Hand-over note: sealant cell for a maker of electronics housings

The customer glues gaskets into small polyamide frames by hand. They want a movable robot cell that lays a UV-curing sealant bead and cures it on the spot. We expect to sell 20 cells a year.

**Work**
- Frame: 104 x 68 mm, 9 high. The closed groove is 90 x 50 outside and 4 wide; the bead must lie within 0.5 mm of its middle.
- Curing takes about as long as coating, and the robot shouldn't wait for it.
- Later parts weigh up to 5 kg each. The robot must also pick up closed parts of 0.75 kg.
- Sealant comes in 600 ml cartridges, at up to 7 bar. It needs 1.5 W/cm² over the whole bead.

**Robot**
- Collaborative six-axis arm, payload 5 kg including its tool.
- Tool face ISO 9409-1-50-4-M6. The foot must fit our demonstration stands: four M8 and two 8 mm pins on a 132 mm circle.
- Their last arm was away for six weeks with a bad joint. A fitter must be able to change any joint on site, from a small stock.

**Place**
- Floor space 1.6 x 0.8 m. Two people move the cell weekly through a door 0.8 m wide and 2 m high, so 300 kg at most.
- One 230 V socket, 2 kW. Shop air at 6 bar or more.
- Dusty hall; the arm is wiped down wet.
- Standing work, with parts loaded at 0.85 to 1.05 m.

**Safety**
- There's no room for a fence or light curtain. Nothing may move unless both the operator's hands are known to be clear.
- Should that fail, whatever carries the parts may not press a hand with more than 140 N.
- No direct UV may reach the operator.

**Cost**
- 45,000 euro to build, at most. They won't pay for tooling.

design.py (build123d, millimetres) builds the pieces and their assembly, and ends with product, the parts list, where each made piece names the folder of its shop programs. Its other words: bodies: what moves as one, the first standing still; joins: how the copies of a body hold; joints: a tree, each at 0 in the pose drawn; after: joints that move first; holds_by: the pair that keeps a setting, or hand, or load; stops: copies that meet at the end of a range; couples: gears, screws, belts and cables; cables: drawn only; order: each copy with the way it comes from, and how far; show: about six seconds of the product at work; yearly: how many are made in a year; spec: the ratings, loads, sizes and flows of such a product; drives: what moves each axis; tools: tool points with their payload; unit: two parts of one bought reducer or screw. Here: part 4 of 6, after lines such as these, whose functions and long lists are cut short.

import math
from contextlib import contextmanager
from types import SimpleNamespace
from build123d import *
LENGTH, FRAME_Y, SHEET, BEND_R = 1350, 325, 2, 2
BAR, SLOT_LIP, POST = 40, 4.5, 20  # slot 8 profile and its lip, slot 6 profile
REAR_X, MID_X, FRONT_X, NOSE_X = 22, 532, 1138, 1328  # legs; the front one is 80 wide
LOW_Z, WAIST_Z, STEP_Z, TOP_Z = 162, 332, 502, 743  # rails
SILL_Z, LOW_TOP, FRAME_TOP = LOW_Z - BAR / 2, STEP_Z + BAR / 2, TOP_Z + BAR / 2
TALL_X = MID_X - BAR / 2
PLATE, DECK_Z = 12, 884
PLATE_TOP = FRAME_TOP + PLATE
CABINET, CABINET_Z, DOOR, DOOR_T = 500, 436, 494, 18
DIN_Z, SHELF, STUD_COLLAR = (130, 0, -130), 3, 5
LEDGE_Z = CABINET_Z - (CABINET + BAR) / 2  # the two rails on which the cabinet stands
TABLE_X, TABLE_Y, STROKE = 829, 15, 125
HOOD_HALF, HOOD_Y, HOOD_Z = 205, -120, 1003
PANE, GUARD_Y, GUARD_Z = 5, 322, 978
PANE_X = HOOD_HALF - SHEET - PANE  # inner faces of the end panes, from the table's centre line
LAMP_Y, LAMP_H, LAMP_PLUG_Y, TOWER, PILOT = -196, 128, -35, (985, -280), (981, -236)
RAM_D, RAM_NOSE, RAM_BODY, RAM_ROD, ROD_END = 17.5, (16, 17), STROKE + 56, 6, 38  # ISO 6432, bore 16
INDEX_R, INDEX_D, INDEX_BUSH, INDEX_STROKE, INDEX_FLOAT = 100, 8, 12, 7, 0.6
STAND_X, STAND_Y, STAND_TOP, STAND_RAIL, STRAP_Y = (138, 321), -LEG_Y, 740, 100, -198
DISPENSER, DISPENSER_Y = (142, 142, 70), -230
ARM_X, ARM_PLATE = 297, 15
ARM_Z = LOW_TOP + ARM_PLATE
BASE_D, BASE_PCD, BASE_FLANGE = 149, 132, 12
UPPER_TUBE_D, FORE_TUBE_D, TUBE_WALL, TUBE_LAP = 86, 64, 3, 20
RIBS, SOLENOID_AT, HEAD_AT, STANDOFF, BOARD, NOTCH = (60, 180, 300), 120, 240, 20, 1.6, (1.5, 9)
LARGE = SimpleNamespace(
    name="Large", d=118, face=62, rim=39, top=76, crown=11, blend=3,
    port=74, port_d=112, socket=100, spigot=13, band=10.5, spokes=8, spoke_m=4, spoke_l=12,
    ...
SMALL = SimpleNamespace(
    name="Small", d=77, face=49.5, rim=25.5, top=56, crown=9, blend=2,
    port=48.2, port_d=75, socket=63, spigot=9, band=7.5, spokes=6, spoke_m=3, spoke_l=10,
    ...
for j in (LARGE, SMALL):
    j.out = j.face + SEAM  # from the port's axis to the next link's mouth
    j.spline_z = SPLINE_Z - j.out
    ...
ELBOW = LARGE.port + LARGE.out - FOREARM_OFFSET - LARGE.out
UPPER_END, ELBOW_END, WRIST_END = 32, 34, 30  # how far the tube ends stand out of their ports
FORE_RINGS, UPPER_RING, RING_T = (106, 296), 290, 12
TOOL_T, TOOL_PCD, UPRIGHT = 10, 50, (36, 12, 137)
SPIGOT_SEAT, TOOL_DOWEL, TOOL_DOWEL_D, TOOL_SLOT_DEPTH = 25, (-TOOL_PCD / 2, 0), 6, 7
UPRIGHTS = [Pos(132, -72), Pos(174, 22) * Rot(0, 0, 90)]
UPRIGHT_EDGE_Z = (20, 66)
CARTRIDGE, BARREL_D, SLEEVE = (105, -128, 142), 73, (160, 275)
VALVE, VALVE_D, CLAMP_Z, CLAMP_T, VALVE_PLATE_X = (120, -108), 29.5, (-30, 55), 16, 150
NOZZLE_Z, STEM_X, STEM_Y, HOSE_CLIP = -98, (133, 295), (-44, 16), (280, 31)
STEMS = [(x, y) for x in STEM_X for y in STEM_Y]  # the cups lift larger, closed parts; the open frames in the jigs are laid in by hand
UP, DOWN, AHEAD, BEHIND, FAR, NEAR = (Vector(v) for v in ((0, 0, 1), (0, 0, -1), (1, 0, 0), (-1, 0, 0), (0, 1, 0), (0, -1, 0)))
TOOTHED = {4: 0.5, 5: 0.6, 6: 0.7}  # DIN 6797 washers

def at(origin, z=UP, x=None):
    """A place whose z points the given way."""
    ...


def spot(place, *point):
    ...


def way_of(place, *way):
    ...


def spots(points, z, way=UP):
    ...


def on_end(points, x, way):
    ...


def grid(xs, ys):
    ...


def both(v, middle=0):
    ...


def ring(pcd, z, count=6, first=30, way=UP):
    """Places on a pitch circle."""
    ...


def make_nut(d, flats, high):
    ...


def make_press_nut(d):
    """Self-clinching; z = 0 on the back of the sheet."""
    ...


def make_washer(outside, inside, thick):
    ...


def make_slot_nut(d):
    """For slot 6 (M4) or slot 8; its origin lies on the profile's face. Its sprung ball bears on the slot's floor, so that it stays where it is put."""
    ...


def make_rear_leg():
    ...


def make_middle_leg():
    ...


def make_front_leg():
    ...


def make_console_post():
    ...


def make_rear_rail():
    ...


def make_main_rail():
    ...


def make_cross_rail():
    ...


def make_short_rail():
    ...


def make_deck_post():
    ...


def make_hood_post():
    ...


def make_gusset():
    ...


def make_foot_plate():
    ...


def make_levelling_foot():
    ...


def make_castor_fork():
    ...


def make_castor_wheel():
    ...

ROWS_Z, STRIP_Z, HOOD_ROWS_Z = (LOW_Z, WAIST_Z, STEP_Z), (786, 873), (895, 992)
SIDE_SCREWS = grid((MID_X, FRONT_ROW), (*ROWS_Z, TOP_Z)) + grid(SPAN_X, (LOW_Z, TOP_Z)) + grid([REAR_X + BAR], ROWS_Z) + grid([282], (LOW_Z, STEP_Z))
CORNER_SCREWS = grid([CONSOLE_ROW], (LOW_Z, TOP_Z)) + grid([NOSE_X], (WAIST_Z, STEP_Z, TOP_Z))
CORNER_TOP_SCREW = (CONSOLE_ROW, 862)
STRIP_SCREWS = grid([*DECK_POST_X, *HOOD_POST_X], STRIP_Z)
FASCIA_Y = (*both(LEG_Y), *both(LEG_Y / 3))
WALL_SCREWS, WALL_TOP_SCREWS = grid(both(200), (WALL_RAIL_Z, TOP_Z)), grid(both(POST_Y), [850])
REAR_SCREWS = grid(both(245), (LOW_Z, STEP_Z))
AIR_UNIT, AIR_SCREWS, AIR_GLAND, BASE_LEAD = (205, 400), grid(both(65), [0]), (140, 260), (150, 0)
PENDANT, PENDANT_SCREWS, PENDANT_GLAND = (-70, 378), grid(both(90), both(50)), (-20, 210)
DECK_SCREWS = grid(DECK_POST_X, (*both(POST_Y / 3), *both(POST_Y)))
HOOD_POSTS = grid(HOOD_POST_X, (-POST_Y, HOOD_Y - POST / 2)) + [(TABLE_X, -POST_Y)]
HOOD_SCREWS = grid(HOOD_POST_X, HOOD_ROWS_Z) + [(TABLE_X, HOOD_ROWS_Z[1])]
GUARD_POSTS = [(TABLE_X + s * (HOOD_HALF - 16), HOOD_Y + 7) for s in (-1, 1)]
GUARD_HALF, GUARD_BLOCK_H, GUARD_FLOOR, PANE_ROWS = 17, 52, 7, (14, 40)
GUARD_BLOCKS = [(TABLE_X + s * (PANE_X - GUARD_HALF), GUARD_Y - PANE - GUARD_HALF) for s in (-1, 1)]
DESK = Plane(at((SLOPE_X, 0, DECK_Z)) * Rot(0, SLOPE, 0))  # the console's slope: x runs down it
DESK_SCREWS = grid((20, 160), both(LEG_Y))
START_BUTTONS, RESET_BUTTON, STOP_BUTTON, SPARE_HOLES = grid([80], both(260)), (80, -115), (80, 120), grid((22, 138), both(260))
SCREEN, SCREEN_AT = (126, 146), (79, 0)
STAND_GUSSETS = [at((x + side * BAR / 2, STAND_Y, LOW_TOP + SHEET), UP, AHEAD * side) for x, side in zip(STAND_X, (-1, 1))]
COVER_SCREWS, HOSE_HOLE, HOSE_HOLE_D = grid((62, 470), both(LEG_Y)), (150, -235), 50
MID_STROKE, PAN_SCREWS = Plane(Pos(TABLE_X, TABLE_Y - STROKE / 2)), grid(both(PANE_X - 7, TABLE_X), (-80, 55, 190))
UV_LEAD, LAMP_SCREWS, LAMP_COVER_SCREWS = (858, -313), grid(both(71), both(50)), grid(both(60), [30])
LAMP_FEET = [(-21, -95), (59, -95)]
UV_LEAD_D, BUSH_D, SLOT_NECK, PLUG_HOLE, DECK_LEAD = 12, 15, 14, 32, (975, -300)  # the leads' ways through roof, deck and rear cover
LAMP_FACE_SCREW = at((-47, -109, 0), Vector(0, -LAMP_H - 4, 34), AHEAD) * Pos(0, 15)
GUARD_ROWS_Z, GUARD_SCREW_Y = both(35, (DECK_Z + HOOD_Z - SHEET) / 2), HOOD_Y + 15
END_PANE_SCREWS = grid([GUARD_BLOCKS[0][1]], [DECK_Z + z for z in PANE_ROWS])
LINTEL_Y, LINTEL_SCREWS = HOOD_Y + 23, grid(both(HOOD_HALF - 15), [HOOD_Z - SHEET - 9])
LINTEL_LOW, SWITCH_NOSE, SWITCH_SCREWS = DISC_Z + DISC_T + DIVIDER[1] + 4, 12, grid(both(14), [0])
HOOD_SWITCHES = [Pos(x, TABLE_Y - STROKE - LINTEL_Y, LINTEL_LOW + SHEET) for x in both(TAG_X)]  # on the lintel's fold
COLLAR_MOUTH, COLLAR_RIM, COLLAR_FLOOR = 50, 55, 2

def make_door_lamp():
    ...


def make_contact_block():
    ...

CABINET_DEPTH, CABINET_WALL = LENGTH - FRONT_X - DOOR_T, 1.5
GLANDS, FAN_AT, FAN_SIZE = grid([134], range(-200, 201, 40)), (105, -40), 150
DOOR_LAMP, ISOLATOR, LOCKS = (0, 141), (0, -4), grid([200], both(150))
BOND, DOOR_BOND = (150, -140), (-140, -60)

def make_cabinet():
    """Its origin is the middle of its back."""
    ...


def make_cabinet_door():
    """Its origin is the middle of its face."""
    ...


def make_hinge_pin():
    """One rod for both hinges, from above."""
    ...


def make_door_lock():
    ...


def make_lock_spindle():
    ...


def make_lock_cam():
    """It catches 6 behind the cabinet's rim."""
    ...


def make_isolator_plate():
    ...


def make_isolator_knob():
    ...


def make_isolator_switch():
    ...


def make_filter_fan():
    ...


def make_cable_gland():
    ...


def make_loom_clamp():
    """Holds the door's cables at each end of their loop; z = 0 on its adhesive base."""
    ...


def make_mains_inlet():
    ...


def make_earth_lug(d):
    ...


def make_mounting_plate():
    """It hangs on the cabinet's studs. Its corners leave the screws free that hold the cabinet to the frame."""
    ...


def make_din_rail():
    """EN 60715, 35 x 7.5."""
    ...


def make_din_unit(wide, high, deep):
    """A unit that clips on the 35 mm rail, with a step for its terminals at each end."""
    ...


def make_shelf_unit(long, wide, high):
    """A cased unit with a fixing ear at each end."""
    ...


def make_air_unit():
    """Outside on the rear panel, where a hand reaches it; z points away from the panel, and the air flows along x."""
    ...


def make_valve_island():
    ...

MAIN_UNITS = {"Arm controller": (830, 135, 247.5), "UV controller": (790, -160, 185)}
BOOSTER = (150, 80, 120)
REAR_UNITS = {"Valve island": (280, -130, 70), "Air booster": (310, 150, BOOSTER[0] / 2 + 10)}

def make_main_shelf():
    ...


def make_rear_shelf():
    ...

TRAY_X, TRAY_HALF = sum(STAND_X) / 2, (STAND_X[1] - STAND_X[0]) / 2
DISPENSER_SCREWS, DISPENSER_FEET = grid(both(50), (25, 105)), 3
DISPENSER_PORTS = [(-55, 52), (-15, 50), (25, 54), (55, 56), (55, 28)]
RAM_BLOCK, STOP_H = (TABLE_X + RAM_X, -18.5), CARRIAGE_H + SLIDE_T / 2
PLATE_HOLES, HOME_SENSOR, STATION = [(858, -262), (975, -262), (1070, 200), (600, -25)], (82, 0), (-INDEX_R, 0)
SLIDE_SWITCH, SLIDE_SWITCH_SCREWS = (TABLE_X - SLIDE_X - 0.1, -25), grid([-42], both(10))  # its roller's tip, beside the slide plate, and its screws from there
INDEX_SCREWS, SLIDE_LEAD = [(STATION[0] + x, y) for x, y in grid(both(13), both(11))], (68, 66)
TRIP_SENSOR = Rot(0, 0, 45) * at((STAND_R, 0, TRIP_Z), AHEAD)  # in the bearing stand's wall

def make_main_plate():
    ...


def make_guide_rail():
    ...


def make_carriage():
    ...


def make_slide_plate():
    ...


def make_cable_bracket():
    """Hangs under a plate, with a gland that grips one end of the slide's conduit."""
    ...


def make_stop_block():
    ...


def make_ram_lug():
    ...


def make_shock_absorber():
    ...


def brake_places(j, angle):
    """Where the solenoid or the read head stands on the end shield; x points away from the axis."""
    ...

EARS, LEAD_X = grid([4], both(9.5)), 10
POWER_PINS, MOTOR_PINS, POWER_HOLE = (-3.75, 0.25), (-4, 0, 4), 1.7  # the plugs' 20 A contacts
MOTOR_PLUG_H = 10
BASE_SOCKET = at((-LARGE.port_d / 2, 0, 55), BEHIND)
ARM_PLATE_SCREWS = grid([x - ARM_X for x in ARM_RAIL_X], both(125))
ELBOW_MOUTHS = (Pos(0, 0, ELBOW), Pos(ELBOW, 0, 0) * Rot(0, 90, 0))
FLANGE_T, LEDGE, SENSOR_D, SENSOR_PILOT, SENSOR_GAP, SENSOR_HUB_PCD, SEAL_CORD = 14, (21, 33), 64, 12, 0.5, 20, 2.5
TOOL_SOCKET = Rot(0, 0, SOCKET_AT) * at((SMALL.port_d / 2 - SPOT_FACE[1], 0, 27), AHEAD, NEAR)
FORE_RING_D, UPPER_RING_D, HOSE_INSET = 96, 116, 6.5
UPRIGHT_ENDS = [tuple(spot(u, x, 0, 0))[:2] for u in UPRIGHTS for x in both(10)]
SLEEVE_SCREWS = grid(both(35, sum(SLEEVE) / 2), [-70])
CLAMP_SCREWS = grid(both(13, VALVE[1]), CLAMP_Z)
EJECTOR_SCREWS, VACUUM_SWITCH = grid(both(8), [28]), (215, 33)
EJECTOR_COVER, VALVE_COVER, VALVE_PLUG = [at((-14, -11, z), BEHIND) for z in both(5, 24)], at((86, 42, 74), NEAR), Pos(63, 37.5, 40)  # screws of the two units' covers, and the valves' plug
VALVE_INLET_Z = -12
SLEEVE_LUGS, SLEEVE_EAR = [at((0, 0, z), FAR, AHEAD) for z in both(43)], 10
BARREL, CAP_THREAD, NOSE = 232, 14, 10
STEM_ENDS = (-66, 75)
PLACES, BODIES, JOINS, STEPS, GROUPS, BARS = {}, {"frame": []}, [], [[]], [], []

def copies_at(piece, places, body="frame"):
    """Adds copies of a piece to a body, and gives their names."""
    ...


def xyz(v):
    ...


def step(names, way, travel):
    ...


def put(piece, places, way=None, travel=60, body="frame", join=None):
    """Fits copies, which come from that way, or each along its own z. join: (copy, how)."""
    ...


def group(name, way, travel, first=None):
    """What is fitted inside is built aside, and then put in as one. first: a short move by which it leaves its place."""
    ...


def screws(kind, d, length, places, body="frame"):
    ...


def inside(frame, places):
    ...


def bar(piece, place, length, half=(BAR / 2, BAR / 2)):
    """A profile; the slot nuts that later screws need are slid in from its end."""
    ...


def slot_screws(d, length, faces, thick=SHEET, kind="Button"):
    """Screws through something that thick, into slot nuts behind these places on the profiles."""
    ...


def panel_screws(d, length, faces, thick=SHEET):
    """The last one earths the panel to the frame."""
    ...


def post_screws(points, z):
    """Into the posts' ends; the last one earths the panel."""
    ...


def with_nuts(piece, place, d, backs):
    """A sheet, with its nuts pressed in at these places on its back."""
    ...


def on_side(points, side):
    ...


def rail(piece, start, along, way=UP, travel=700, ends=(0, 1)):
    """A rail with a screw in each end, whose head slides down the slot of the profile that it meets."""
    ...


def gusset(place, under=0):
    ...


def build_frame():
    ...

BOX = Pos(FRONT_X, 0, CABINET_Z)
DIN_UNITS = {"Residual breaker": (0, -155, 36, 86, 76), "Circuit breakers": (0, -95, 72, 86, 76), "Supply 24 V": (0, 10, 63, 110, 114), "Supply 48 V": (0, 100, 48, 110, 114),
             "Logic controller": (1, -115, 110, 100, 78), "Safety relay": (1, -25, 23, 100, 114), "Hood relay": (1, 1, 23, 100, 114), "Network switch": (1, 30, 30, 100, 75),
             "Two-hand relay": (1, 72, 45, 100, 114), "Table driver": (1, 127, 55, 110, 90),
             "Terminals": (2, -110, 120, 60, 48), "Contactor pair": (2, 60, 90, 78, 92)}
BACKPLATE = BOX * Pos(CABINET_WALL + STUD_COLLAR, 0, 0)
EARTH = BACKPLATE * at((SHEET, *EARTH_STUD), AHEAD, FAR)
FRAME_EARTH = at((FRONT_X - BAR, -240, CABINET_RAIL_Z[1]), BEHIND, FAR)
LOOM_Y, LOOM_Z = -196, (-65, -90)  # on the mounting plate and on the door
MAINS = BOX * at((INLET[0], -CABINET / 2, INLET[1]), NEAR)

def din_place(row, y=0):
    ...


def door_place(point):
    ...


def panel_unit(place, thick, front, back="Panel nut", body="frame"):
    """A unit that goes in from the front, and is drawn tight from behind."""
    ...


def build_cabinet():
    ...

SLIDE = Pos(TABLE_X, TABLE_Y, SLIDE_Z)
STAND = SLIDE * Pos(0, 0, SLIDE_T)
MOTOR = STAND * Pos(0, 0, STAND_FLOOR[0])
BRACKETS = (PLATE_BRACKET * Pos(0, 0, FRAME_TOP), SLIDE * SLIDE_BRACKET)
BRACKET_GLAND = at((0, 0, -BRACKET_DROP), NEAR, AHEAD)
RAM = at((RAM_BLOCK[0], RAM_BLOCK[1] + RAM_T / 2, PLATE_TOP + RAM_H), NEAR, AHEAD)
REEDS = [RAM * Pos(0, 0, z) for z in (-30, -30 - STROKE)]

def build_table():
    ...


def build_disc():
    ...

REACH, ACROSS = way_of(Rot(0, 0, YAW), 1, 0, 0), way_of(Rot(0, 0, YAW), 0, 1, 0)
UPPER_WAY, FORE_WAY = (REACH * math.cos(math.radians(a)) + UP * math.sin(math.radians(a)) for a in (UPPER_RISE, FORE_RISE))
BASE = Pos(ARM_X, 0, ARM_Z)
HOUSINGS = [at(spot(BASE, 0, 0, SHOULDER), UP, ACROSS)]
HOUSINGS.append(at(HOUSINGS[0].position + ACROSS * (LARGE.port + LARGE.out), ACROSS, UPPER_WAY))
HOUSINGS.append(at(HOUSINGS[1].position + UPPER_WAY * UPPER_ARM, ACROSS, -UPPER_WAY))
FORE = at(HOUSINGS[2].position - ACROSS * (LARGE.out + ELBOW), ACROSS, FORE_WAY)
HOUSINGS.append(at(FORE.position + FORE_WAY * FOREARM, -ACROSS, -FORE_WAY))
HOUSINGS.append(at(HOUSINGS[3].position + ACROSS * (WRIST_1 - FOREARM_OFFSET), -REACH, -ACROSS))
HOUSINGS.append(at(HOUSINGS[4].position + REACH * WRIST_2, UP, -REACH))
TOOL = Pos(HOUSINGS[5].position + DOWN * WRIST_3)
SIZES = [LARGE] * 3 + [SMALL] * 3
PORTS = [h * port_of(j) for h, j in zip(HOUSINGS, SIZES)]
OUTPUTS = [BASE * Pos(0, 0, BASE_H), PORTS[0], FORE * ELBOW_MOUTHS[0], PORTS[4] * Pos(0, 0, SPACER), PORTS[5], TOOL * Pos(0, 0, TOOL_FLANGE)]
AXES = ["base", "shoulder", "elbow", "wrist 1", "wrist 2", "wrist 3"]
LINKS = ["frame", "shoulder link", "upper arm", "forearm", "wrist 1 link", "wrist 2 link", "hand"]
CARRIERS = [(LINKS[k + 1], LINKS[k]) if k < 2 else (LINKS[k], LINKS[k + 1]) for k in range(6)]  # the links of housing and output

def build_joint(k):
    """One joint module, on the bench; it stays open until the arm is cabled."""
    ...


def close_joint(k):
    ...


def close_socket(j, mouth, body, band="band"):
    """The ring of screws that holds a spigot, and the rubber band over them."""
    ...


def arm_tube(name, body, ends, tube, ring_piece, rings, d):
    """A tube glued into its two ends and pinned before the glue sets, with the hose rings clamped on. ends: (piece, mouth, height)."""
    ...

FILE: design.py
def build_arm():
    put("Dowel 8x24", inside(BASE, ring(BASE_PCD, -12, 2, 0)), UP, 40, join=("Arm plate-1", "press"))
    with group("base", UP, 300):
        put("Arm base", BASE)
        put("Base socket", BASE * BASE_SOCKET)
    screws("Socket", 8, 25, inside(BASE, ring(BASE_PCD, BASE_FLANGE, 4, 45)))
    for k in (0, 1):
        with group(AXES[k], way_of(OUTPUTS[k]), 40):
            build_joint(k)
        close_socket(LARGE, OUTPUTS[k], LINKS[k])
    arm_tube("upper arm", LINKS[2], [("Upper arm end", PORTS[1], UPPER_END), ("Upper arm end", PORTS[2], UPPER_END)], "Upper arm tube",
             "Upper arm hose ring", [UPPER_RING - LARGE.port], (UPPER_TUBE_D + UPPER_RING_D) / 4)
    close_socket(LARGE, PORTS[1], LINKS[2])
    with group(AXES[2], UPPER_WAY, 40):
        build_joint(2)
    close_socket(LARGE, PORTS[2], LINKS[2])
    put("Elbow", FORE, -ACROSS, 40, LINKS[3])
    close_socket(LARGE, OUTPUTS[2], LINKS[3])
    arm_tube("forearm", LINKS[3], [("Forearm root", FORE * ELBOW_MOUTHS[1], ELBOW_END), ("Forearm tip", PORTS[3], WRIST_END)], "Forearm tube",
             "Forearm hose ring", [s - ELBOW for s in FORE_RINGS], (FORE_TUBE_D + FORE_RING_D) / 4)
    close_socket(LARGE, FORE * ELBOW_MOUTHS[1], LINKS[3])
    for k in (3, 4, 5):
        with group(AXES[k], -way_of(PORTS[k]), 40):
            build_joint(k)
        close_socket(SMALL, PORTS[k], LINKS[k], "grey band" if k == 4 else "band")
        if k == 3:
            put("Wrist spacer", OUTPUTS[3], ACROSS, 40, LINKS[4])
            close_socket(SMALL, OUTPUTS[3], LINKS[4])
    with group("tool flange", DOWN, 40):
        face = put("Tool flange", TOOL, body="hand")
        put("Flange seal", TOOL * Pos(0, 0, FLANGE_T - SEAL_CORD / 2), UP, 20, "hand", (face, "press"))
        put("Force sensor", TOOL, UP, 30, "hand")
        screws("Socket", 4, 12, inside(TOOL, ring(SENSOR_HUB_PCD, LEDGE[0] - SENSOR_GAP, 6, 45)), "hand")
        put("Sensor housing", TOOL, UP, 50, "hand")
        screws("Socket", 4, 18, inside(TOOL, ring(TOOL_PCD, LEDGE[1], 6, 45)), "hand")
        put("Tool socket", TOOL * TOOL_SOCKET, body="hand")
    close_socket(SMALL, OUTPUTS[5], "hand")
    for k in range(6):
        close_joint(k)


BARREL_AXIS = TOOL * at(CARTRIDGE, AHEAD, UP)
VALVE_AXIS = TOOL * Pos(*VALVE)
VALVE_INLET = VALVE_AXIS * at((-VALVE_D / 2, 0, VALVE_INLET_Z), BEHIND)
CUP_TOP = UPRIGHT[2] + TOOL_T
EJECTOR = TOOL * UPRIGHTS[1] * at((0, -UPRIGHT[1] / 2, EJECTOR_SCREWS[0][1]), NEAR, AHEAD)
FORKS, TEE = [TOOL * Pos(188, -14, 20) * Rot(0, 0, 180), TOOL * Pos(230, 12, 17) * Rot(0, 0, -25) * Rot(0, -15, 0)], TOOL * Pos(187, 22, 73)


def build_tool():
    fit = lambda piece, place, way=None, travel=60, join=None: put(piece, place, way, travel, "hand", join)
    bolt = lambda kind, d, length, places: screws(kind, d, length, inside(TOOL, places), "hand")
    fit("Dowel 6x12", TOOL * Pos(*TOOL_DOWEL, 0.5 - TOOL_SLOT_DEPTH), DOWN, 20, ("Tool flange-1", "press"))
    with group("tool", DOWN, 15):
        fit("Flange plate", TOOL)
        fit("Centring spigot", TOOL, join=("Flange plate-1", "press"))
        fit("Upright", inside(TOOL, UPRIGHTS))
        bolt("Socket", 5, 20, spots(UPRIGHT_ENDS, -TOOL_T, DOWN))
        fit("Ejector", EJECTOR)
        screws("Socket", 4, 25, inside(EJECTOR, spots(grid(both(8), [0]), 14)), "hand")
        screws("Button", 3, 6, inside(EJECTOR, EJECTOR_COVER), "hand")
        step(copies_at("Tool valve", TOOL, "hand") + copies_at("Tool valve plug", TOOL * VALVE_PLUG, "hand"), FAR, 60)
        bolt("Button", 3, 6, [VALVE_COVER])
        bolt("Socket", 5, 12, [UPRIGHTS[1] * at((UPRIGHT[0] / 2 + 3, 0, z), AHEAD) for z in UPRIGHT_EDGE_Z])
        with group("valve", NEAR, 80):
            fit("Valve plate", TOOL * Pos(VALVE_PLATE_X, 0, 0))
            clamps = [fit("Valve clamp", VALVE_AXIS * Pos(0, 0, z), BEHIND) for z in CLAMP_Z]
            fit("Clamp bolt", inside(TOOL, on_end(CLAMP_SCREWS, VALVE_PLATE_X + TOOL_T, AHEAD)))
            halves = step(copies_at("Valve body", VALVE_AXIS, "hand") + copies_at("Valve cylinder", VALVE_AXIS, "hand"), UP, 150)
            fit("Valve lock nut", VALVE_AXIS * Pos(0, 0, 66), UP, 40)
            JOINS.extend([clamp, half, "clamp"] for clamp, half in zip(clamps, halves))
            screws("Socket", 4, 25, [VALVE_AXIS * at((-28, -9, z), NEAR) for z in CLAMP_Z], "hand")
            fit("Nut M4", [VALVE_AXIS * at((-28, 9, z), FAR) for z in CLAMP_Z], travel=15)
            fit("Nozzle", VALVE_AXIS, DOWN)
            fit("Hose fitting", VALVE_INLET)
        bolt("Socket", 5, 20, on_end(grid([UPRIGHTS[0].position.Y], UPRIGHT_EDGE_Z), VALVE_PLATE_X + TOOL_T, AHEAD))
        with group("cup plate", UP, 100):
            fit("Cup plate", TOOL * Pos(0, 0, UPRIGHT[2]))
            fit("Vacuum switch", TOOL * at((*VACUUM_SWITCH, UPRIGHT[2]), DOWN))
            for stem in inside(TOOL, spots(STEMS, CUP_TOP)):
                fit("Stem", stem, UP, 100)
                fit("Fine nut M10", stem, UP, 100)
                fit("Stem fitting", stem * at((0, 0, STEM_ENDS[0]), DOWN), travel=10)
                holder = fit("Cup fitting", stem * Pos(0, 0, STEM_ENDS[1]), travel=10)
                fit("Suction cup", stem, UP, 20, (holder, "press"))
            fit("Hose clip", TOOL * Pos(*HOSE_CLIP, CUP_TOP))
            bolt("Button", 4, 10, [Pos(*HOSE_CLIP, CUP_TOP + 2)])
        bolt("Socket", 5, 20, spots(UPRIGHT_ENDS, CUP_TOP))
        sleeve = TOOL * Pos(sum(SLEEVE) / 2, *CARTRIDGE[1:])
        inner = fit("Inner sleeve", sleeve, NEAR)
        bolt("Socket", 5, 20, spots(SLEEVE_SCREWS, CUP_TOP + 10))
        with group("cartridge", NEAR, 80):
            barrel = fit("Retainer", BARREL_AXIS)
            step(copies_at("Cartridge", BARREL_AXIS, "hand") + copies_at("Cartridge piston", BARREL_AXIS * Pos(0, 0, BARREL - 50), "hand"), AHEAD, 260)
            fit("Retainer cap", BARREL_AXIS)
            fit("Outlet nut", BARREL_AXIS, BEHIND)
            fit("Hose fitting", BARREL_AXIS * at((0, 0, -NOSE), DOWN))
            fit("Air fitting", BARREL_AXIS * Pos(0, 0, BARREL + 18))
        outer = fit("Outer sleeve", sleeve * Rot(180, 0, 0), NEAR)
        JOINS.extend([[inner, barrel, "clamp"], [outer, barrel, "clamp"]])
        fit("Clamp bolt", [sleeve * lug * at((0, 0, -SLEEVE_EAR), DOWN) for lug in SLEEVE_LUGS])
        fit("Fork fitting", FORKS, NEAR, 15)
        fit("Tee fitting", TEE, AHEAD, 15)
    bolt("Socket", 6, 16, ring(TOOL_PCD, -TOOL_T, 4, 45, DOWN))


TRAY = Pos(TRAY_X, 0, STAND_TOP)
DISPENSER_AT = TRAY * Pos(0, DISPENSER_Y, SHEET + DISPENSER_FEET)


def build_stand():
    put("Rear cover", Pos(0, 0, LOW_TOP), BEHIND, 520)
    panel_screws(6, 12, spots(COVER_SCREWS, LOW_TOP))
    put("Hose bush", Pos(*HOSE_HOLE, LOW_TOP + SHEET), join=("Rear cover-1", "press"))
    put("Split grommet", Pos(*BASE_LEAD, LOW_TOP + SHEET), join=("Rear cover-1", "press"))
    put("Arm plate", Pos(ARM_X, 0, LOW_TOP), UP, 400)
    put("Thick washer M8", inside(Pos(ARM_X, 0), spots(ARM_PLATE_SCREWS, ARM_Z)), travel=15)
    slot_screws(8, 30, inside(Pos(ARM_X, 0), spots(ARM_PLATE_SCREWS, LOW_TOP)), ARM_PLATE + 4, "Socket")
    for x in STAND_X:
        with group("stand", UP, 40):
            bar("Stand post", Pos(x, STAND_Y, LOW_TOP + SHEET), STAND_TOP - LOW_TOP - SHEET)
            rail("Stand rail", (x, STAND_Y + BAR / 2, STAND_TOP - BAR / 2), FAR, UP, 50, ends=(0,))
            gusset(at((x, STAND_Y + BAR / 2, STAND_TOP - BAR), DOWN, FAR))
    for place in STAND_GUSSETS:
        gusset(place, SHEET)
    with group("tray", UP, 60):
        put("Tray", TRAY)
        step(copies_at("Dispenser case", DISPENSER_AT) + copies_at("Dispenser panel", DISPENSER_AT), UP, 60)
        screws("Button", 4, 8, inside(DISPENSER_AT, spots(DISPENSER_SCREWS, -DISPENSER_FEET - SHEET, DOWN)))
    put("Strap", TRAY * Pos(0, STRAP_Y, SHEET), UP, 100)
    put("Washer M6", spots(grid(STAND_X, [STRAP_Y]), STAND_TOP + SHEET + 6), UP, 100)
    slot_screws(6, 20, spots(grid(STAND_X, [STRAP_Y]), STAND_TOP), SHEET + 6 + 1.6, "Socket")


LAMP, LINTEL = Pos(TABLE_X, LAMP_Y, HOOD_Z), Pos(TABLE_X, LINTEL_Y)
LAMP_PLUG = LAMP * Pos(0, LAMP_PLUG_Y, LAMP_H) * Rot(0, 0, -15)
PENDANT_AT, AIR_AT = (at((0, *middle), BEHIND, NEAR) for middle in (PENDANT, AIR_UNIT))
DESK_AT = lambda point, lift=0: DESK.location * Pos(*point, lift)


def build_skin():
    with group("rear panel", BEHIND, 60):
        put("Rear panel", Pos())
        for place in on_end([AIR_GLAND, PENDANT_GLAND], 0, BEHIND):
            panel_unit(place, SHEET, ["Cable gland"])
        for unit, place, holes in (("Teach pendant", PENDANT_AT, PENDANT_SCREWS), ("Air unit", AIR_AT, AIR_SCREWS)):
            put(unit, place)
            screws("Button", 5, 10, inside(place, spots(holes, -SHEET, DOWN)))
    panel_screws(6, 12, on_end(REAR_SCREWS, SHEET, BEHIND))
    put("Back wall", Pos(TALL_X, 0, 0), UP, 400)
    panel_screws(6, 12, on_end(WALL_SCREWS, TALL_X, BEHIND))
    slot_screws(4, 8, on_end(WALL_TOP_SCREWS, TALL_X, BEHIND))
    for side, corner in ((-1, "Near corner panel"), (1, "Far corner panel")):
        flat = Pos(0, side * (FRAME_Y + SHEET / 2) + SHEET / 2, 0)
        put("Side panel", flat, FAR * side)
        put("Upper strip", flat, FAR * side)
        with group("corner", FAR * side, 100):
            with_nuts(corner, Pos(), 4, [DESK.location * at((x, y, -2 * SHEET), DOWN) for x, y in DESK_SCREWS if y * side > 0])
        panel_screws(6, 12, on_side(grid([REAR_X], ROWS_Z) + SIDE_SCREWS, side))
        panel_screws(6, 12, on_side(CORNER_SCREWS, side))
        panel_screws(4, 8, on_side([CORNER_TOP_SCREW, *STRIP_SCREWS], side))
    put("Sill", Pos(LENGTH - SHEET, 0, 0), AHEAD)
    with group("console", Vector(1, 0, 2).normalized(), 120):
        put("Console", Pos())
        for point in START_BUTTONS:
            put("Button collar", DESK_AT(point))
            panel_unit(DESK_AT(point, COLLAR_FLOOR), SHEET + COLLAR_FLOOR, ["Button bezel", "Start knob"], "Contact block")
        panel_unit(DESK_AT(RESET_BUTTON), SHEET, ["Button bezel", "Reset knob"], "Contact block")
        put("Stop label", DESK_AT(STOP_BUTTON))
        panel_unit(DESK_AT(STOP_BUTTON, 0.5), SHEET + 0.5, ["Stop bezel", "Stop knob"], "Stop contact block")
        for point in SPARE_HOLES:
            panel_unit(DESK_AT(point), SHEET, ["Blanking plug"])
        put("Touch panel", DESK_AT(SCREEN_AT))
        put("Panel clamp", DESK_AT(SCREEN_AT), -DESK.z_dir)
        screws("Button", 4, 8, inside(DESK_AT(SCREEN_AT), spots(grid([0], both(50)), -36, DOWN)))
    screws("Button", 4, 8, [DESK_AT(point) for point in DESK_SCREWS])
    for z in (LEDGE_Z, TOP_Z):
        panel_screws(6, 12, on_end(grid(FASCIA_Y, [z]), LENGTH - SHEET, AHEAD))
    with group("deck", UP, 140):
        with_nuts("Deck", Pos(0, 0, DECK_Z - SHEET), 4, spots(GUARD_BLOCKS, DECK_Z - SHEET, DOWN))
        put("Edge grommet", Pos(*UV_LEAD, DECK_Z - SHEET), NEAR, 30, join=("Deck-1", "snap"))
        with group("pan", DOWN, 20):
            with_nuts("Table pan", Pos(0, 0, DECK_Z - 2 * SHEET), 4, spots(PAN_SCREWS, DECK_Z - 2 * SHEET, DOWN))
        screws("Button", 4, 8, spots(PAN_SCREWS, DECK_Z))
    post_screws(DECK_SCREWS, DECK_Z)
    build_disc()
    put("Panel bush", Pos(*DECK_LEAD, DECK_Z), join=("Deck-1", "press"))
    put("Hood wall", Pos(), NEAR, 240)
    panel_screws(4, 8, on_side(HOOD_SCREWS, -1))
    put("Guard block", spots(GUARD_BLOCKS, DECK_Z))
    screws("Socket", 4, 12, spots(GUARD_BLOCKS, DECK_Z + GUARD_FLOOR))
    put("Side pane", Pos(TABLE_X, GUARD_Y - PANE, DECK_Z), FAR)
    screws("Tapping", 3.5, 16, [at((x, GUARD_Y, DECK_Z + z), FAR) for x, _ in GUARD_BLOCKS for z in PANE_ROWS])
    for side in (-1, 1):
        way, end = AHEAD * side, TABLE_X + side * HOOD_HALF
        slot_screws(4, 8, on_end(grid([HOOD_Y - POST / 2], HOOD_ROWS_Z), end - side * SHEET, way))
        put("Guard post", Pos(end, HOOD_Y, DECK_Z) if side > 0 else Pos(end, HOOD_Y, HOOD_Z - SHEET) * Rot(0, 180, 0), UP, 140)
        put("End pane", Pos(TABLE_X + side * (PANE_X + PANE / 2) - PANE / 2, 0, 0), UP, 140)
        screws("Tapping", 3.5, 19, on_end(grid([GUARD_SCREW_Y], GUARD_ROWS_Z), end + side, way))
        screws("Tapping", 3.5, 16, on_end(END_PANE_SCREWS, end - side * SHEET, way))
    with group("lintel", UP, 60):
        put("Lintel", LINTEL)
        put("Hood switch", inside(LINTEL, HOOD_SWITCHES))
        screws("Flat", 3, 10, [LINTEL * switch * hole for switch in HOOD_SWITCHES for hole in spots(SWITCH_SCREWS, -SHEET, DOWN)])
    screws("Tapping", 3.5, 13, [at((TABLE_X + x, LINTEL_Y + SHEET, z), FAR) for x, z in LINTEL_SCREWS])
    screws("Tapping", 3.5, 13, [at((TABLE_X + x, LINTEL_Y, DECK_Z + HOOD_Z - SHEET - z), FAR) for x, z in LINTEL_SCREWS])
    with group("roof", UP, 40):
        with_nuts("Hood roof", Pos(0, 0, HOOD_Z - SHEET), 4, inside(LAMP, spots(LAMP_FEET, -SHEET, DOWN)))
        put("Edge grommet", Pos(*UV_LEAD, HOOD_Z - SHEET), NEAR, 30, join=("Hood roof-1", "snap"))
        put("UV head", LAMP)
        screws("Button", 4, 8, inside(LAMP, spots(LAMP_SCREWS, -SHEET, DOWN)))
        put("Lamp cover", LAMP, UP, 160)
        screws("Button", 4, 12, inside(LAMP, spots(LAMP_COVER_SCREWS, LAMP_H + 4)))
        screws("Button", 4, 10, inside(LAMP, spots(LAMP_FEET, 5)))
        screws("Tapping", 3.5, 13, [LAMP * LAMP_FACE_SCREW])
        put("UV plug", LAMP_PLUG)
        panel_unit(Pos(*TOWER, HOOD_Z), SHEET, ["Tower base", "Tower lens", "Tower top"])
        put("Pilot lamp", Pos(*PILOT, HOOD_Z))
        put("Fine nut M12", at((*PILOT, HOOD_Z - SHEET), DOWN))
    post_screws(HOOD_POSTS, HOOD_Z)
    screws("Tapping", 3.5, 13, spots(GUARD_POSTS, HOOD_Z))


for build in (build_frame, build_cabinet, build_table, build_stand, build_skin, build_arm, build_tool):
    build()


def pruned(steps):
    """The steps without those that stayed empty."""
    return [{**s, "steps": pruned(s["steps"])} if "group" in s else s for s in steps if s.get("put") != []]


def copies(piece, shape):
    return [place * shape for place in PLACES[piece]]


# ================================================================ cables and hoses

CABLES = []
DARK, PALE, LIVE, EARTHED, PLUS, LOW = "black rubber", "#9a9c98 rubber", "#6b4226 plastic", "#9ab82c plastic", "red plastic", "#1c3f9c plastic"
AIR, FEED, VACUUM = "#a9c6ee plastic", "#2f9be0 plastic", "#d8c050 plastic"


def cable(d, finish, *route, bend=4):
    """route: the corners, each after the name of the body that carries it. They are rounded to bend diameters, where there is room; a number gives those after it that radius."""
    body, radius, corners, radii = "frame", bend * d, [], []
    for item in route:
        if isinstance(item, str):
            body = item
        elif isinstance(item, (int, float)):
            radius = item
        else:
            corners.append((body, Vector(item)))
            radii.append(radius)
    runs = [b - a for (_, a), (_, b) in zip(corners, corners[1:])]
    slopes = [0, *(math.tan(math.radians(a.get_angle(b)) / 2) for a, b in zip(runs, runs[1:])), 0]
    room = [run.length / (a + b + 1e-9) for run, a, b in zip(runs, slopes, slopes[1:])]
    through = [(*corners[0], runs[0])]
    for k, (body, corner) in enumerate(corners[1:-1]):
        back = min(radii[k + 1], room[k], room[k + 1]) * slopes[k + 1]
        through += [(body, corner - runs[k].normalized() * back, runs[k]), (body, corner + runs[k + 1].normalized() * back, runs[k + 1])]
    through.append((*corners[-1], runs[-1]))
    apart = [p for p, q in zip(through, through[1:]) if (p[1] - q[1]).length > 0.5] + through[-1:]
    CABLES.append({"d": d, "finish": finish, "through": [[body, xyz(point), xyz(way.normalized())] for body, point, way in apart]})


def on(place, *points):
    return [spot(place, *p) for p in points]


def joint_lead(k, port):
    """From a bus plug of joint k out through its side port, or through its cable tube."""
    j, h, (fixed, moved) = SIZES[k], HOUSINGS[k], CARRIERS[k]
    r, plug, arch, way = j.bore / 2 - 9, j.board_z + BOARD + 7, j.top - 3.5 - j.cable / 2, j.standoff_r + 1.2
    if port:
        return [fixed, *on(h, (0, r, plug), (0, r, arch), (way, 0, arch), (way, 0, 0), (j.port + 4, 0, 0))]
    return [fixed, *on(h, (0, -r, plug), (0, -r, arch), (0, 0, arch), (0, 0, j.shelf)), moved, spot(h, 0, 0, 6 - j.out)]


def backward(route):
    """The same route from its other end."""
    pairs, body = [], None
    for item in route:
        if isinstance(item, str):
            body = item
        else:
            pairs.insert(0, (body, item))
    return [item for pair in pairs for item in pair]

def wire_arm():
    x, y, half = MAIN_UNITS["Arm controller"]
    socket_at = lambda z: spot(BASE * BASE_SOCKET, 0, 0, z)
    cable(LARGE.cable, DARK, (x - half + 10, y, 400), (ARM_X + 120, y, 400), (*BASE_LEAD, 400), (*BASE_LEAD, socket_at(0).Z), socket_at(52))
    cable(LARGE.cable, DARK, socket_at(-12), socket_at(-LARGE.port_d / 2), *backward(joint_lead(0, False)))
    cable(LARGE.cable, DARK, *joint_lead(0, True), *backward(joint_lead(1, False)))
    cable(LARGE.cable, DARK, *joint_lead(1, True), *backward(joint_lead(2, True)))
    cable(SMALL.cable, DARK, *joint_lead(2, False), FORE.position, *backward(joint_lead(3, True)))
    for k in (3, 4):
        cable(SMALL.cable, DARK, *joint_lead(k, False), *backward(joint_lead(k + 1, True)))
    cable(SMALL.cable, DARK, *joint_lead(5, False), spot(TOOL, 0, 0, LEDGE[0] - SENSOR_GAP))
    cable(1.5, DARK, "hand", *on(TOOL * TOOL_SOCKET, (0, 0, -9), (0, 0, -20), (0, 6.5, -20)))
    for j, h, (fixed, _) in zip(SIZES, HOUSINGS, CARRIERS):
        for y, finish in zip(MOTOR_PINS, (LIVE, PLUS, LOW)):
            cable(2 if j is LARGE else 1.5, finish, fixed, *on(h * Pos(-j.lead_r, y), (0, 0, j.stator_z[1] - 2), (0, 0, j.board_z - MOTOR_PLUG_H)))
        for x, finish in zip(both(1, LEAD_X), (PLUS, LOW)):
            cable(1.2, finish, fixed, *on(h * brake_places(j, SOLENOID_AT), (x, 6, 8), (x, 12, 8), (x, 12, STANDOFF - 2.5), (x, 6, STANDOFF - 2.5)))
        cable(1.5, DARK, fixed, *on(h * brake_places(j, HEAD_AT), (5, 0, 6), (LEAD_X, 0, 6), (LEAD_X, 0, STANDOFF)))


def port_of_dispenser(k, out=0):
    return spot(DISPENSER_AT, DISPENSER_PORTS[k][0], -14 - out, DISPENSER_PORTS[k][1])


def pipe_tool():
    tool = lambda *points: ["hand", *on(TOOL, *points)]
    (cx, cy, cz), (vx, vy), stem_z, switch_z = CARTRIDGE, VALVE, CUP_TOP - 76, UPRIGHT[2] - 34
    cable(6, FEED, *tool((cx - NOSE - 15, cy, cz), (-36, cy, cz), (-36, vy, VALVE_INLET_Z), (vx - VALVE_D / 2 - 15, vy, VALVE_INLET_Z)), bend=14)
    for (x, y), fork, side in zip(STEMS, (FORKS[0], FORKS[0], FORKS[1], FORKS[1]), (4.5, -4.5, -4.5, 4.5)):
        cable(4, VACUUM, "hand", *on(fork, (28, side, 0), (40, side, 0)), *tool((x, y, 42), (x, y, stem_z)), bend=9)
    cable(4, VACUUM, *tool((214, 19, 13)), *on(FORKS[1], (-8, 0, 0), (0, 0, 0)))
    cable(4, VACUUM, "hand", *on(TEE, (0, -13, 0), (25, -36, 0)), *on(FORKS[0], (-24, 0, 0), (0, 0, 0)))
    cable(4, VACUUM, *tool((187, 22, 34)), spot(TEE, 0, 0, -15))
    cable(4, VACUUM, "hand", *on(TEE, (0, 0, 15), (0, 0, 38)), *tool((VACUUM_SWITCH[0] - 9, VACUUM_SWITCH[1] - 3, switch_z + 8)), bend=3.2)
    cable(4, VACUUM, *tool((114, 54, 44), (150, 54, 44), (150, 54, 18), (187, 62, 18), (187, 38, 18)))
    cable(4, AIR, *tool((100, 42, 66), (100, -10, 66), (92, -60, 86), (92, vy, 86), (vx - 5, vy, 86)))
    plug = on(TOOL_SOCKET, (26, 0, 10), (50, 0, 10))
    cable(3, DARK, *tool(*plug, (-66, 20, 26), (-20, 66, 22), (30, 56, 10), spot(VALVE_PLUG, 0, 0, -30), VALVE_PLUG.position), bend=10)
    cable(3, DARK, *tool((114, 54, 72), (200, 54, 72), (VACUUM_SWITCH[0], 60, switch_z + 10), (VACUUM_SWITCH[0], VACUUM_SWITCH[1] + 9, switch_z + 10)))
    ends = (tool((-30, -40, 46), (20, -62, 46), (70, -30, 46), (70, 42, 46)),
            tool((-34, -46, 52), (24, -68, 54), (76, -30, 110), (100, 56, 128), (200, 56, 140), *[(x, HOSE_CLIP[1] + 15, CUP_TOP + 4.5) for x in (250, 345)], (380, 10, 155), (400, -50, 148), (406, -105, cz), (396, cy, cz), (cx + BARREL + 33, cy, cz)))
    for k, side, end in zip((2, 3), both(2.1), ends):
        upper, lower, higher = ([spot(PLACES[piece][n], side, d / 2 - HOSE_INSET, z) for z in (-16, RING_T + 16)] for piece, n, d in
                                (("Upper arm hose ring", 0, UPPER_RING_D), *[("Forearm hose ring", n, FORE_RING_D) for n in (0, 2)]))
        if k == 3:  # the cartridge's air comes from the booster
            start = [*on(PLACES["Air booster"][0], (-60, 0, BOOSTER[2]), (-60, 0, BOOSTER[2] + 40)), *[(HOSE_HOLE[0] + 14, HOSE_HOLE[1], z) for z in (400, 560)]]
        else:
            start = [port_of_dispenser(k), port_of_dispenser(k, 28), (200 + 4 * side, -255, 560)]
        cable(4, AIR if k == 3 else FEED, *start, (300, -180, 570 + side), (400, -90, 600 + side),
              LINKS[1], (410, 10, 700 + side), LINKS[2], spot(PORTS[1], side, 85, 60), *upper, LINKS[3], spot(FORE, 90, 76 + side, 70), *lower, *higher,
              spot(HOUSINGS[3], 0, 56, side), LINKS[4], spot(TOOL, -90, -40 + side, 56), *end, bend=3.6)


WIRE_X, WAY_Z, REAR_WAY_Z, LOOP_R = FRONT_X + GLANDS[0][0], 696, 450, 46


def terminal(unit, y=0, end=-1):
    """A screw terminal on a rail unit's lower or upper step, and the point before it in the plane of the wiring."""
    row, middle, _, high, deep = DIN_UNITS[unit]
    point = spot(din_place(row, middle + y), 0, end * (high / 2 - 7), 0.65 * deep)
    return [point, Vector(WIRE_X, point.Y, point.Z)]


def leave(start, gland, beside=0):
    """From a terminal up through a gland in the cabinet's roof."""
    y = GLANDS[gland][1] + beside
    return [*start, (WIRE_X, y, 650), (WIRE_X, y, 752)]


def behind(start, gland, beside=0):
    """The same, and on under the frame's top rail."""
    y = GLANDS[gland][1] + beside
    return [*leave(start, gland, beside), (FRONT_X + 12, y, WAY_Z), (FRONT_X - 55, y, WAY_Z)]


def wire_cabinet():
    def to_door(y, point, half, dz=0):
        """Through one clamp, in a free loop to the other, then along the door to the side of a unit."""
        back, front, y, z = spot(BACKPLATE, SHEET + 30, 0, 0).X, LENGTH - CABINET_WALL - 30, LOOM_Y + y, CABINET_Z + point[1] + dz
        return [(back + 50, y, 420), (back, y, 420), (back, y, 208), (front, y, 208), "door", (front, y, z), (front, point[0] - half, z)]

    inlet = on(MAINS, (0, 0, -16), (0, 0, -60))
    cable(7, DARK, inlet[0], spot(MAINS, 0, 0, -40), (1236, -210, 300), *to_door(-14, ISOLATOR, 26, 12), bend=3.2)
    cable(7, DARK, *terminal("Residual breaker", 0, 1), (WIRE_X, -200, 530), *to_door(-5, ISOLATOR, 26, -12), bend=3.2)
    cable(3, EARTHED, *inlet, *terminal("Terminals", -52)[::-1])
    cable(3, EARTHED, *terminal("Terminals", -44), (WIRE_X - 60, -179, 256), spot(EARTH, 11, 0, 5))
    cable(3, EARTHED, *terminal("Terminals", -36), spot(BOX, *BOND, -200), spot(BOX, *BOND, 14 - CABINET / 2))
    cable(3, EARTHED, *terminal("Terminals", -28, 1), *to_door(15, DOOR_BOND, 0), spot(door_place(DOOR_BOND), 0, 0, -14))
    cable(3, EARTHED, *behind(terminal("Terminals", -36, 1), 0, 5.8), *on(FRAME_EARTH, (11, 0, 30), (11, 0, 5)))
    for d, finish, a, b in (
            (6, LIVE, ("Residual breaker", -8), ("Circuit breakers", -27, 1)), (5, LIVE, ("Circuit breakers", 9), ("Supply 24 V", -20)), (5, LIVE, ("Circuit breakers", 27), ("Supply 48 V", -12)),
            (3, EARTHED, ("Terminals", -52, 1), ("Supply 24 V", -8)), (3, EARTHED, ("Terminals", -44, 1), ("Supply 48 V", 0)),
            (5, LOW, ("Supply 24 V", 20), ("Terminals", 50, 1)), (4, LOW, ("Terminals", 0, 1), ("Logic controller", -48)), (4, LOW, ("Terminals", 20, 1), ("Safety relay", -5)),
            (4, LOW, ("Terminals", 35, 1), ("Network switch", -8)), (5, LOW, ("Supply 48 V", 14), ("Contactor pair", 0, 1)), (5, LOW, ("Contactor pair", 30, 1), ("Table driver", -15)),
            (4, LOW, ("Safety relay", 5), ("Two-hand relay", -18)), (4, LOW, ("Two-hand relay", 16), ("Contactor pair", -30, 1)),
            (4, LOW, ("Terminals", 44, 1), ("Table driver", 15)), (4, LOW, ("Logic controller", 45), ("Safety relay", 0, 1)),
            (4, LOW, ("Terminals", 28, 1), ("Hood relay", -7)), (4, LOW, ("Safety relay", -9), ("Hood relay", 0)), (4, LOW, ("Logic controller", 15), ("Hood relay", 7)),
            (4, LOW, ("Terminals", 57, 1), ("Two-hand relay", -6)), (4, LOW, ("Logic controller", 5), ("Two-hand relay", 6)),
            (4, PALE, ("Logic controller", 35), ("Network switch", 8)), (4, PALE, ("Logic controller", 25), ("Table driver", 0))):
        cable(d, finish, *terminal(*a), *terminal(*b)[::-1])
    for y, finish in zip(both(3), (PLUS, LOW)):
        cable(2.5, finish, *terminal("Terminals", 10 + y), *on(BOX, (WIRE_X - FRONT_X, -200, FAN_AT[1] + y), (FAN_AT[0] + 20, 28 - CABINET / 2, FAN_AT[1] + y)))
        cable(2.5, finish, *terminal("Terminals", 42 + y, 1), (WIRE_X, -175, 350), *to_door(6 + y / 2, DOOR_LAMP, 15, y))


def wire_cart():
    output = lambda k: terminal("Logic controller", 9 * k - 50, 1)
    down = lambda x, y, z: [(x, y, WAY_Z), (x, y, z)]
    uv_top, arm_top = (LOW_Z + BAR / 2 + SHELF + high for high in (300, 423))
    to_uv = lambda y: [(1030, y, WAY_Z), (940, y, 590), (940, y, uv_top)]
    cable(8, DARK, *behind(terminal("Circuit breakers", -27), 0), *to_uv(-200), bend=3.2)
    cable(3, EARTHED, *behind(terminal("Terminals", -20, 1), 0, -5.8), *to_uv(-206))
    cable(4, PALE, *behind(terminal("Hood relay", -6, 1), 1, 4.5), *to_uv(-145))
    cable(4, PALE, *behind(output(7), 1), *to_uv(-160))
    cable(8, DARK, *behind(terminal("Circuit breakers", -9), 7), *down(1030, 80, arm_top), bend=3.2)
    cable(3, EARTHED, *behind(terminal("Terminals", -12, 1), 7, -5.8), *down(1030, 74, arm_top))
    cable(4, PALE, *behind(terminal("Safety relay", 9, 1), 10, -3), *down(1030, 197, arm_top))
    cable(4, PALE, *behind(terminal("Two-hand relay", 18, 1), 9, -4.5), *down(1015, 155, arm_top))
    cable(5, PALE, *behind(terminal("Network switch", 8, 1), 10, 3), *down(1000, 215, arm_top))

    def loop(lift=0, inward=0, side=0):
        """From the fixed bracket round to the slide's: it rolls with the stroke."""
        fixed, moving = (bracket * BRACKET_GLAND * Pos(way * side, lift) for way, bracket in zip((1, -1), BRACKETS))
        turn = fixed.position.Y - 165
        return [spot(fixed, 0, 0, -inward), LOOP_R, *[(end.position.X, turn, end.position.Z) for end in (fixed, moving)], "slide", spot(moving, 0, 0, -inward)]

    cable(14.5, DARK, *loop())  # corrugated conduit
    cable(8, DARK, *behind(terminal("Table driver", 12, 1), 8), (1040, 120, WAY_Z), *loop(-2, 75), *on(MOTOR, (0, 63, -130), (0, 28.5, -130)), bend=3.2)
    cable(3, DARK, *behind(output(9), 8, -5.8), (1040, 114, WAY_Z), *loop(4.5, 38), *on(SLIDE, (54, 26, -14), (*HOME_SENSOR, -14), (*HOME_SENSOR, 0)))
    up_through = lambda side, z: [*on(SLIDE, (54 + 2 * side, 31, -14), (SLIDE_LEAD[0] + side, SLIDE_LEAD[1], -14)), spot(STAND, SLIDE_LEAD[0] + side, SLIDE_LEAD[1], z)]
    cable(3, DARK, *behind(output(3), 8, 5.8), (1040, 126, WAY_Z), *loop(3.2, 43, 3.8), *up_through(-2, 22), *on(STAND, (20, 74, 22), (-60, 66, 22), (-INDEX_R, 34, 22), (-INDEX_R, 12.5, 22)))
    cable(3, DARK, *behind(output(8), 7, 5.8), (1040, 108, WAY_Z), *loop(3.2, 43, -3.8), *up_through(2, 40), spot(STAND * TRIP_SENSOR, 0, 0, 8))
    cable(4, DARK, *behind(terminal("Contactor pair", -15, 1), 5, 4.5), (1020, 4.5, 650), (*PLATE_HOLES[3], 650), (*PLATE_HOLES[3], PLATE_TOP + STOP_H), (SLIDE_SWITCH[0] - 70, SLIDE_SWITCH[1], PLATE_TOP + STOP_H))
    x, y = PLATE_HOLES[2]
    for k, reed in enumerate(REEDS):
        cable(3, DARK, *behind(output(10 + k), 9, 4.5 * k)[:-1], (x, y + 6 * k, WAY_Z), (x, y + 6 * k, 835), *on(reed, (0, 44, 0), (0, 16, 0)))
    x, y = PLATE_HOLES[1]
    through_deck = lambda a, b: [(x + a, y + b, WAY_Z + 8), (x + a, y + b, 795), *[(DECK_LEAD[0] + a, DECK_LEAD[1] + b, z) for z in (850, 915)]]
    for k, (lamp, z) in enumerate(((TOWER, 16), (PILOT, 14))):
        cable(4 - k, DARK, *behind(output(k), 2, 4.2 * k - 4.5), (1060, y + 30, WAY_Z + 8), *through_deck(4.4 * k - 2.2, 2.2), (*lamp, 965), (*lamp, HOOD_Z - z))
    left, right = inside(LINTEL, HOOD_SWITCHES)
    cable(4, DARK, *behind(terminal("Hood relay", 6, 1), 1, -4.5), (1060, y + 20, WAY_Z + 8), *through_deck(0, -2.5), *on(right, (0, -165, 8), (0, -10, 8)))
    cable(4, DARK, spot(right, -20, 0, 8), spot(left, 20, 0, 8))
    for gland, beside, start, point, deep in ((3, -3, terminal("Two-hand relay", -6, 1), START_BUTTONS[0], 50), (3, 3, terminal("Safety relay", 0), RESET_BUTTON, 50),
                                              (6, -4.5, terminal("Network switch", -8, 1), SCREEN_AT, 33), (6, 0, terminal("Safety relay", 9), STOP_BUTTON, 50),
                                              (6, 4.5, terminal("Two-hand relay", 6, 1), START_BUTTONS[1], 50)):
        cable(4, PALE, *leave(start, gland, beside)[:-1], (WIRE_X, GLANDS[gland][1] + beside, 728), *on(DESK_AT(point), (25 * (point is SCREEN_AT), 0, -deep - 22), (25 * (point is SCREEN_AT), 0, -deep)))
    floor, (ix, iy, _) = LOW_Z + BAR / 2 + SHELF, REAR_UNITS["Valve island"]
    hose_hole = lambda k, z: Vector(HOSE_HOLE[0] + 7 * k - 14, HOSE_HOLE[1], z)
    to_island = lambda x: [(ix + x, iy, REAR_WAY_Z), (ix + x, iy, floor + 62)]

    def to_air_unit(side, lift):
        """Out through the rear panel's gland, and up to the unit's underside."""
        y, z = AIR_GLAND[0] + side, AIR_GLAND[1] + lift
        return [(60, y, z), (-56, y, z), (-56, y + side, z + 55), (-24, y + 3 * side, z + 90), (-24, y + 3 * side, AIR_UNIT[1] - 22)]

    for gland, beside, start, end in (
            (4, -4.5, output(4), to_island(42)), (4, 0, terminal("Safety relay", -9, 1), to_island(-14)), (2, 4.5, terminal("Two-hand relay", -18, 1), to_island(14)),
            (4, 4.5, output(6), [hose_hole(0, REAR_WAY_Z), hose_hole(0, 550), (215, -262, 600), (167, -290, 720), port_of_dispenser(0, 30), port_of_dispenser(0)]),
            (5, -4.5, output(5), [(200, 20, 300), *to_air_unit(-2.5, 4)]), (5, 0, terminal("Safety relay", -4.5, 1), [(200, 25, 300), *to_air_unit(2.5, 4)])):
        y = GLANDS[gland][1] + beside - 5 * (gland - 4)
        cable(4, DARK, *behind(start, gland, beside), (1040, y, 560), (640, y, 560), (570, y, REAR_WAY_Z), *end)
    (gy, gz), (x, y, half) = PENDANT_GLAND, MAIN_UNITS["Arm controller"]
    cable(7, DARK, *on(PENDANT_AT, (0, -115, 28), (0, -138, 28)), (-90, gy - 32, gz + 8), (-65, gy, gz), (60, gy, gz), (160, 35, gz), (x - half + 10, 35, gz), bend=3.2)
    lead = on(LAMP_PLUG, (40, 0, 50), (88, 0, 50))
    cable(UV_LEAD_D, PALE, *lead, (912, -288, 1115), (872, -297, 1070), (*UV_LEAD, 1030), (*UV_LEAD, 850), (*PLATE_HOLES[0], 800), (*PLATE_HOLES[0], 600), (PLATE_HOLES[0][0], -220, 540), (PLATE_HOLES[0][0], -220, uv_top), bend=3.2)

    cable(8, AIR, (ix + 60, iy, floor + 16), (ix + 150, iy, floor + 16), (ix + 150, AIR_GLAND[0], AIR_GLAND[1] - 3), *to_air_unit(0, -3), bend=3.2)
    cable(6, AIR, (ix - 42, iy - 48, floor + 45), (ix - 42, iy - 95, floor + 45), hose_hole(2, 400), hose_hole(2, 570), (215, -268, 640), port_of_dispenser(1, 30), port_of_dispenser(1))
    cable(6, AIR, (ix - 14, iy + 48, floor + 45), (ix - 14, REAR_UNITS["Air booster"][1] - BOOSTER[1] / 2, floor + 45))
    x, y = PLATE_HOLES[2]
    for k, (z, r) in enumerate(((-8, 10), (8 - RAM_BODY, RAM_D / 2))):
        cable(4, AIR, (ix + 14 + 28 * k, iy + 48, floor + 45), (ix + 14 + 28 * k, -15 - 8 * k, floor + 45), (540, -15 - 8 * k, 420), (600, -15 - 8 * k, 520), (1000, -15 - 8 * k, 520), (1060, -15 - 8 * k, 630),
              (x + 8, y - 10 + 20 * k, 650), (x + 8, y - 10 + 20 * k, 800), *on(RAM, (45, 0, z), (r, 0, z)))


for run in (wire_arm, pipe_tool, wire_cabinet, wire_cart):
    run()

# The arm's six angles over the outer jig, and at the four corners of its 86 x 46 bead; the nozzle leans away from the hood.
ABOVE, *CORNERS = [dict(zip(AXES, angles)) for angles in (
    (11.5, 13.2, 5.3, -19.8, -9.9, 11.4), (11.5, 11.2, 19.9, -32.5, -9.9, 11.4), (12.7, 21.2, 16, -44.2, -9.3, 12.6), (14.4, 21.1, 12.6, -39.7, 0.5, 14.5), (13.6, 12, 15.9, -27.9, 0, 13.6))]
SHOW = [{"move": {"transfer": STROKE, **ABOVE}, "seconds": 1.3}, *[{"move": corner, "seconds": 0.5} for corner in [*CORNERS, CORNERS[0]]], {"move": ABOVE, "seconds": 0.4},
        {"move": {"index": INDEX_STROKE}, "seconds": 0.1}, {"move": {"table": 180}, "seconds": 1.2}, {"move": {"index": 0}, "seconds": 0.1},
        {"light": True, "seconds": 0.3}, {"move": {"transfer": 0, **dict.fromkeys(AXES, 0)}, "seconds": 1}]


if __name__ == "__main__":
    assembly = Compound(children=[
        *copies("Rear leg", make_rear_leg()),  # Rear leg
        *copies("Foot plate", make_foot_plate()),  # Foot plate
        *copies("Levelling foot", make_levelling_foot()),  # Levelling foot
        *copies("Thin nut M12", make_nut(12, 18, 6)),  # Thin nut M12
        *copies("Middle leg", make_middle_leg()),  # Middle leg
        *copies("Front leg", make_front_leg()),  # Front leg
        *copies("Console post", make_console_post()),  # Console post
        *copies("Short rail", make_short_rail()),  # Short rail
        *copies("Rear rail", make_rear_rail()),  # Rear rail
        *copies("Cross rail", make_cross_rail()),  # Cross rail
        *copies("Main rail", make_main_rail()),  # Main rail
        *copies("Gusset", make_gusset()),  # Gusset
        *copies("Slot nut M8", make_slot_nut(8)),  # Slot nut M8
        *copies("Castor fork", make_castor_fork()),  # Castor fork
        *copies("Castor wheel", make_castor_wheel()),  # Castor wheel
        *copies("Rear shelf", make_rear_shelf()),  # Rear shelf
        *copies("Press nut M5", make_press_nut(5)),  # Press nut M5
        *copies("Slot nut M6", make_slot_nut(6)),  # Slot nut M6
        *copies("Air unit", make_air_unit()),  # Air unit
        *copies("Valve island", make_valve_island()),  # Valve island
        *copies("Air booster", make_shelf_unit(*BOOSTER)),  # Air booster
        *copies("Main shelf", make_main_shelf()),  # Main shelf
        *copies("Arm controller", make_shelf_unit(475, 268, 423)),  # Arm controller
        *copies("UV controller", make_shelf_unit(350, 190, 300)),  # UV controller
        *copies("Frame earth lug", make_earth_lug(6)),  # Frame earth lug
        *copies("Toothed washer M6", make_washer(11, 6.4, TOOTHED[6])),  # Toothed washer M6
        *copies("Cabinet", make_cabinet()),  # Cabinet
        *copies("Mounting plate", make_mounting_plate()),  # Mounting plate
        *copies("Nut M8", make_nut(8, 13, 6.8)),  # Nut M8
        *copies("Press nut M4", make_press_nut(4)),  # Press nut M4
        *copies("DIN rail", make_din_rail()),  # DIN rail
        *copies("Residual breaker", make_din_unit(*DIN_UNITS["Residual breaker"][2:])),  # Residual breaker
        *copies("Circuit breakers", make_din_unit(*DIN_UNITS["Circuit breakers"][2:])),  # Circuit breakers
        *copies("Supply 24 V", make_din_unit(*DIN_UNITS["Supply 24 V"][2:])),  # Supply 24 V
        *copies("Supply 48 V", make_din_unit(*DIN_UNITS["Supply 48 V"][2:])),  # Supply 48 V
        *copies("Logic controller", make_din_unit(*DIN_UNITS["Logic controller"][2:])),  # Logic controller
        *copies("Safety relay", make_din_unit(*DIN_UNITS["Safety relay"][2:])),  # Safety relay
        *copies("Hood relay", make_din_unit(*DIN_UNITS["Hood relay"][2:])),  # Hood relay
        *copies("Network switch", make_din_unit(*DIN_UNITS["Network switch"][2:])),  # Network switch
        *copies("Two-hand relay", make_din_unit(*DIN_UNITS["Two-hand relay"][2:])),  # Two-hand relay
        *copies("Table driver", make_din_unit(*DIN_UNITS["Table driver"][2:])),  # Table driver
        *copies("Terminals", make_din_unit(*DIN_UNITS["Terminals"][2:])),  # Terminals
        *copies("Contactor pair", make_din_unit(*DIN_UNITS["Contactor pair"][2:])),  # Contactor pair
        *copies("Loom clamp", make_loom_clamp()),  # Loom clamp
        *copies("Earth lug", make_earth_lug(4)),  # Earth lug
        *copies("Toothed washer M4", make_washer(8, 4.3, TOOTHED[4])),  # Toothed washer M4
        *copies("Filter fan", make_filter_fan()),  # Filter fan
        *copies("Outlet filter", make_filter_fan()),  # Outlet filter
        *copies("Mains inlet", make_mains_inlet()),  # Mains inlet
        *copies("Panel nut", make_nut(22, 27, 5)),  # Panel nut
        *copies("Cable gland", make_cable_gland()),  # Cable gland
        *copies("Cabinet door", make_cabinet_door()),  # Cabinet door
        *copies("Door lamp", make_door_lamp()),  # Door lamp
        *copies("Lamp block", make_contact_block()),  # Lamp block
        *copies("Isolator plate", make_isolator_plate()),  # Isolator plate
        *copies("Isolator knob", make_isolator_knob()),  # Isolator knob
        *copies("Isolator switch", make_isolator_switch()),  # Isolator switch
        *copies("Door lock", make_door_lock()),  # Door lock
        *copies("Lock spindle", make_lock_spindle()),  # Lock spindle
        *copies("Lock cam", make_lock_cam()),  # Lock cam
        *copies("Hinge pin", make_hinge_pin()),  # Hinge pin
        *copies("Main plate", make_main_plate()),  # Main plate
        *copies("Deck post", make_deck_post()),  # Deck post
        *copies("Hood post", make_hood_post()),  # Hood post
        *copies("Cable bracket", make_cable_bracket()),  # Cable bracket
        *copies("Washer M8", make_washer(16, 8.4, 1.6)),  # Washer M8
        *copies("Guide rail", make_guide_rail()),  # Guide rail
        *copies("Carriage", make_carriage()),  # Carriage
        *copies("Stop block", make_stop_block()),  # Stop block
        *copies("Shock absorber", make_shock_absorber()),  # Shock absorber
        *copies("Fine nut M10", make_nut(10, 14, 5)),  # Fine nut M10
        *copies("Slide plate", make_slide_plate()),  # Slide plate
        *copies("Ram lug", make_ram_lug()),  # Ram lug
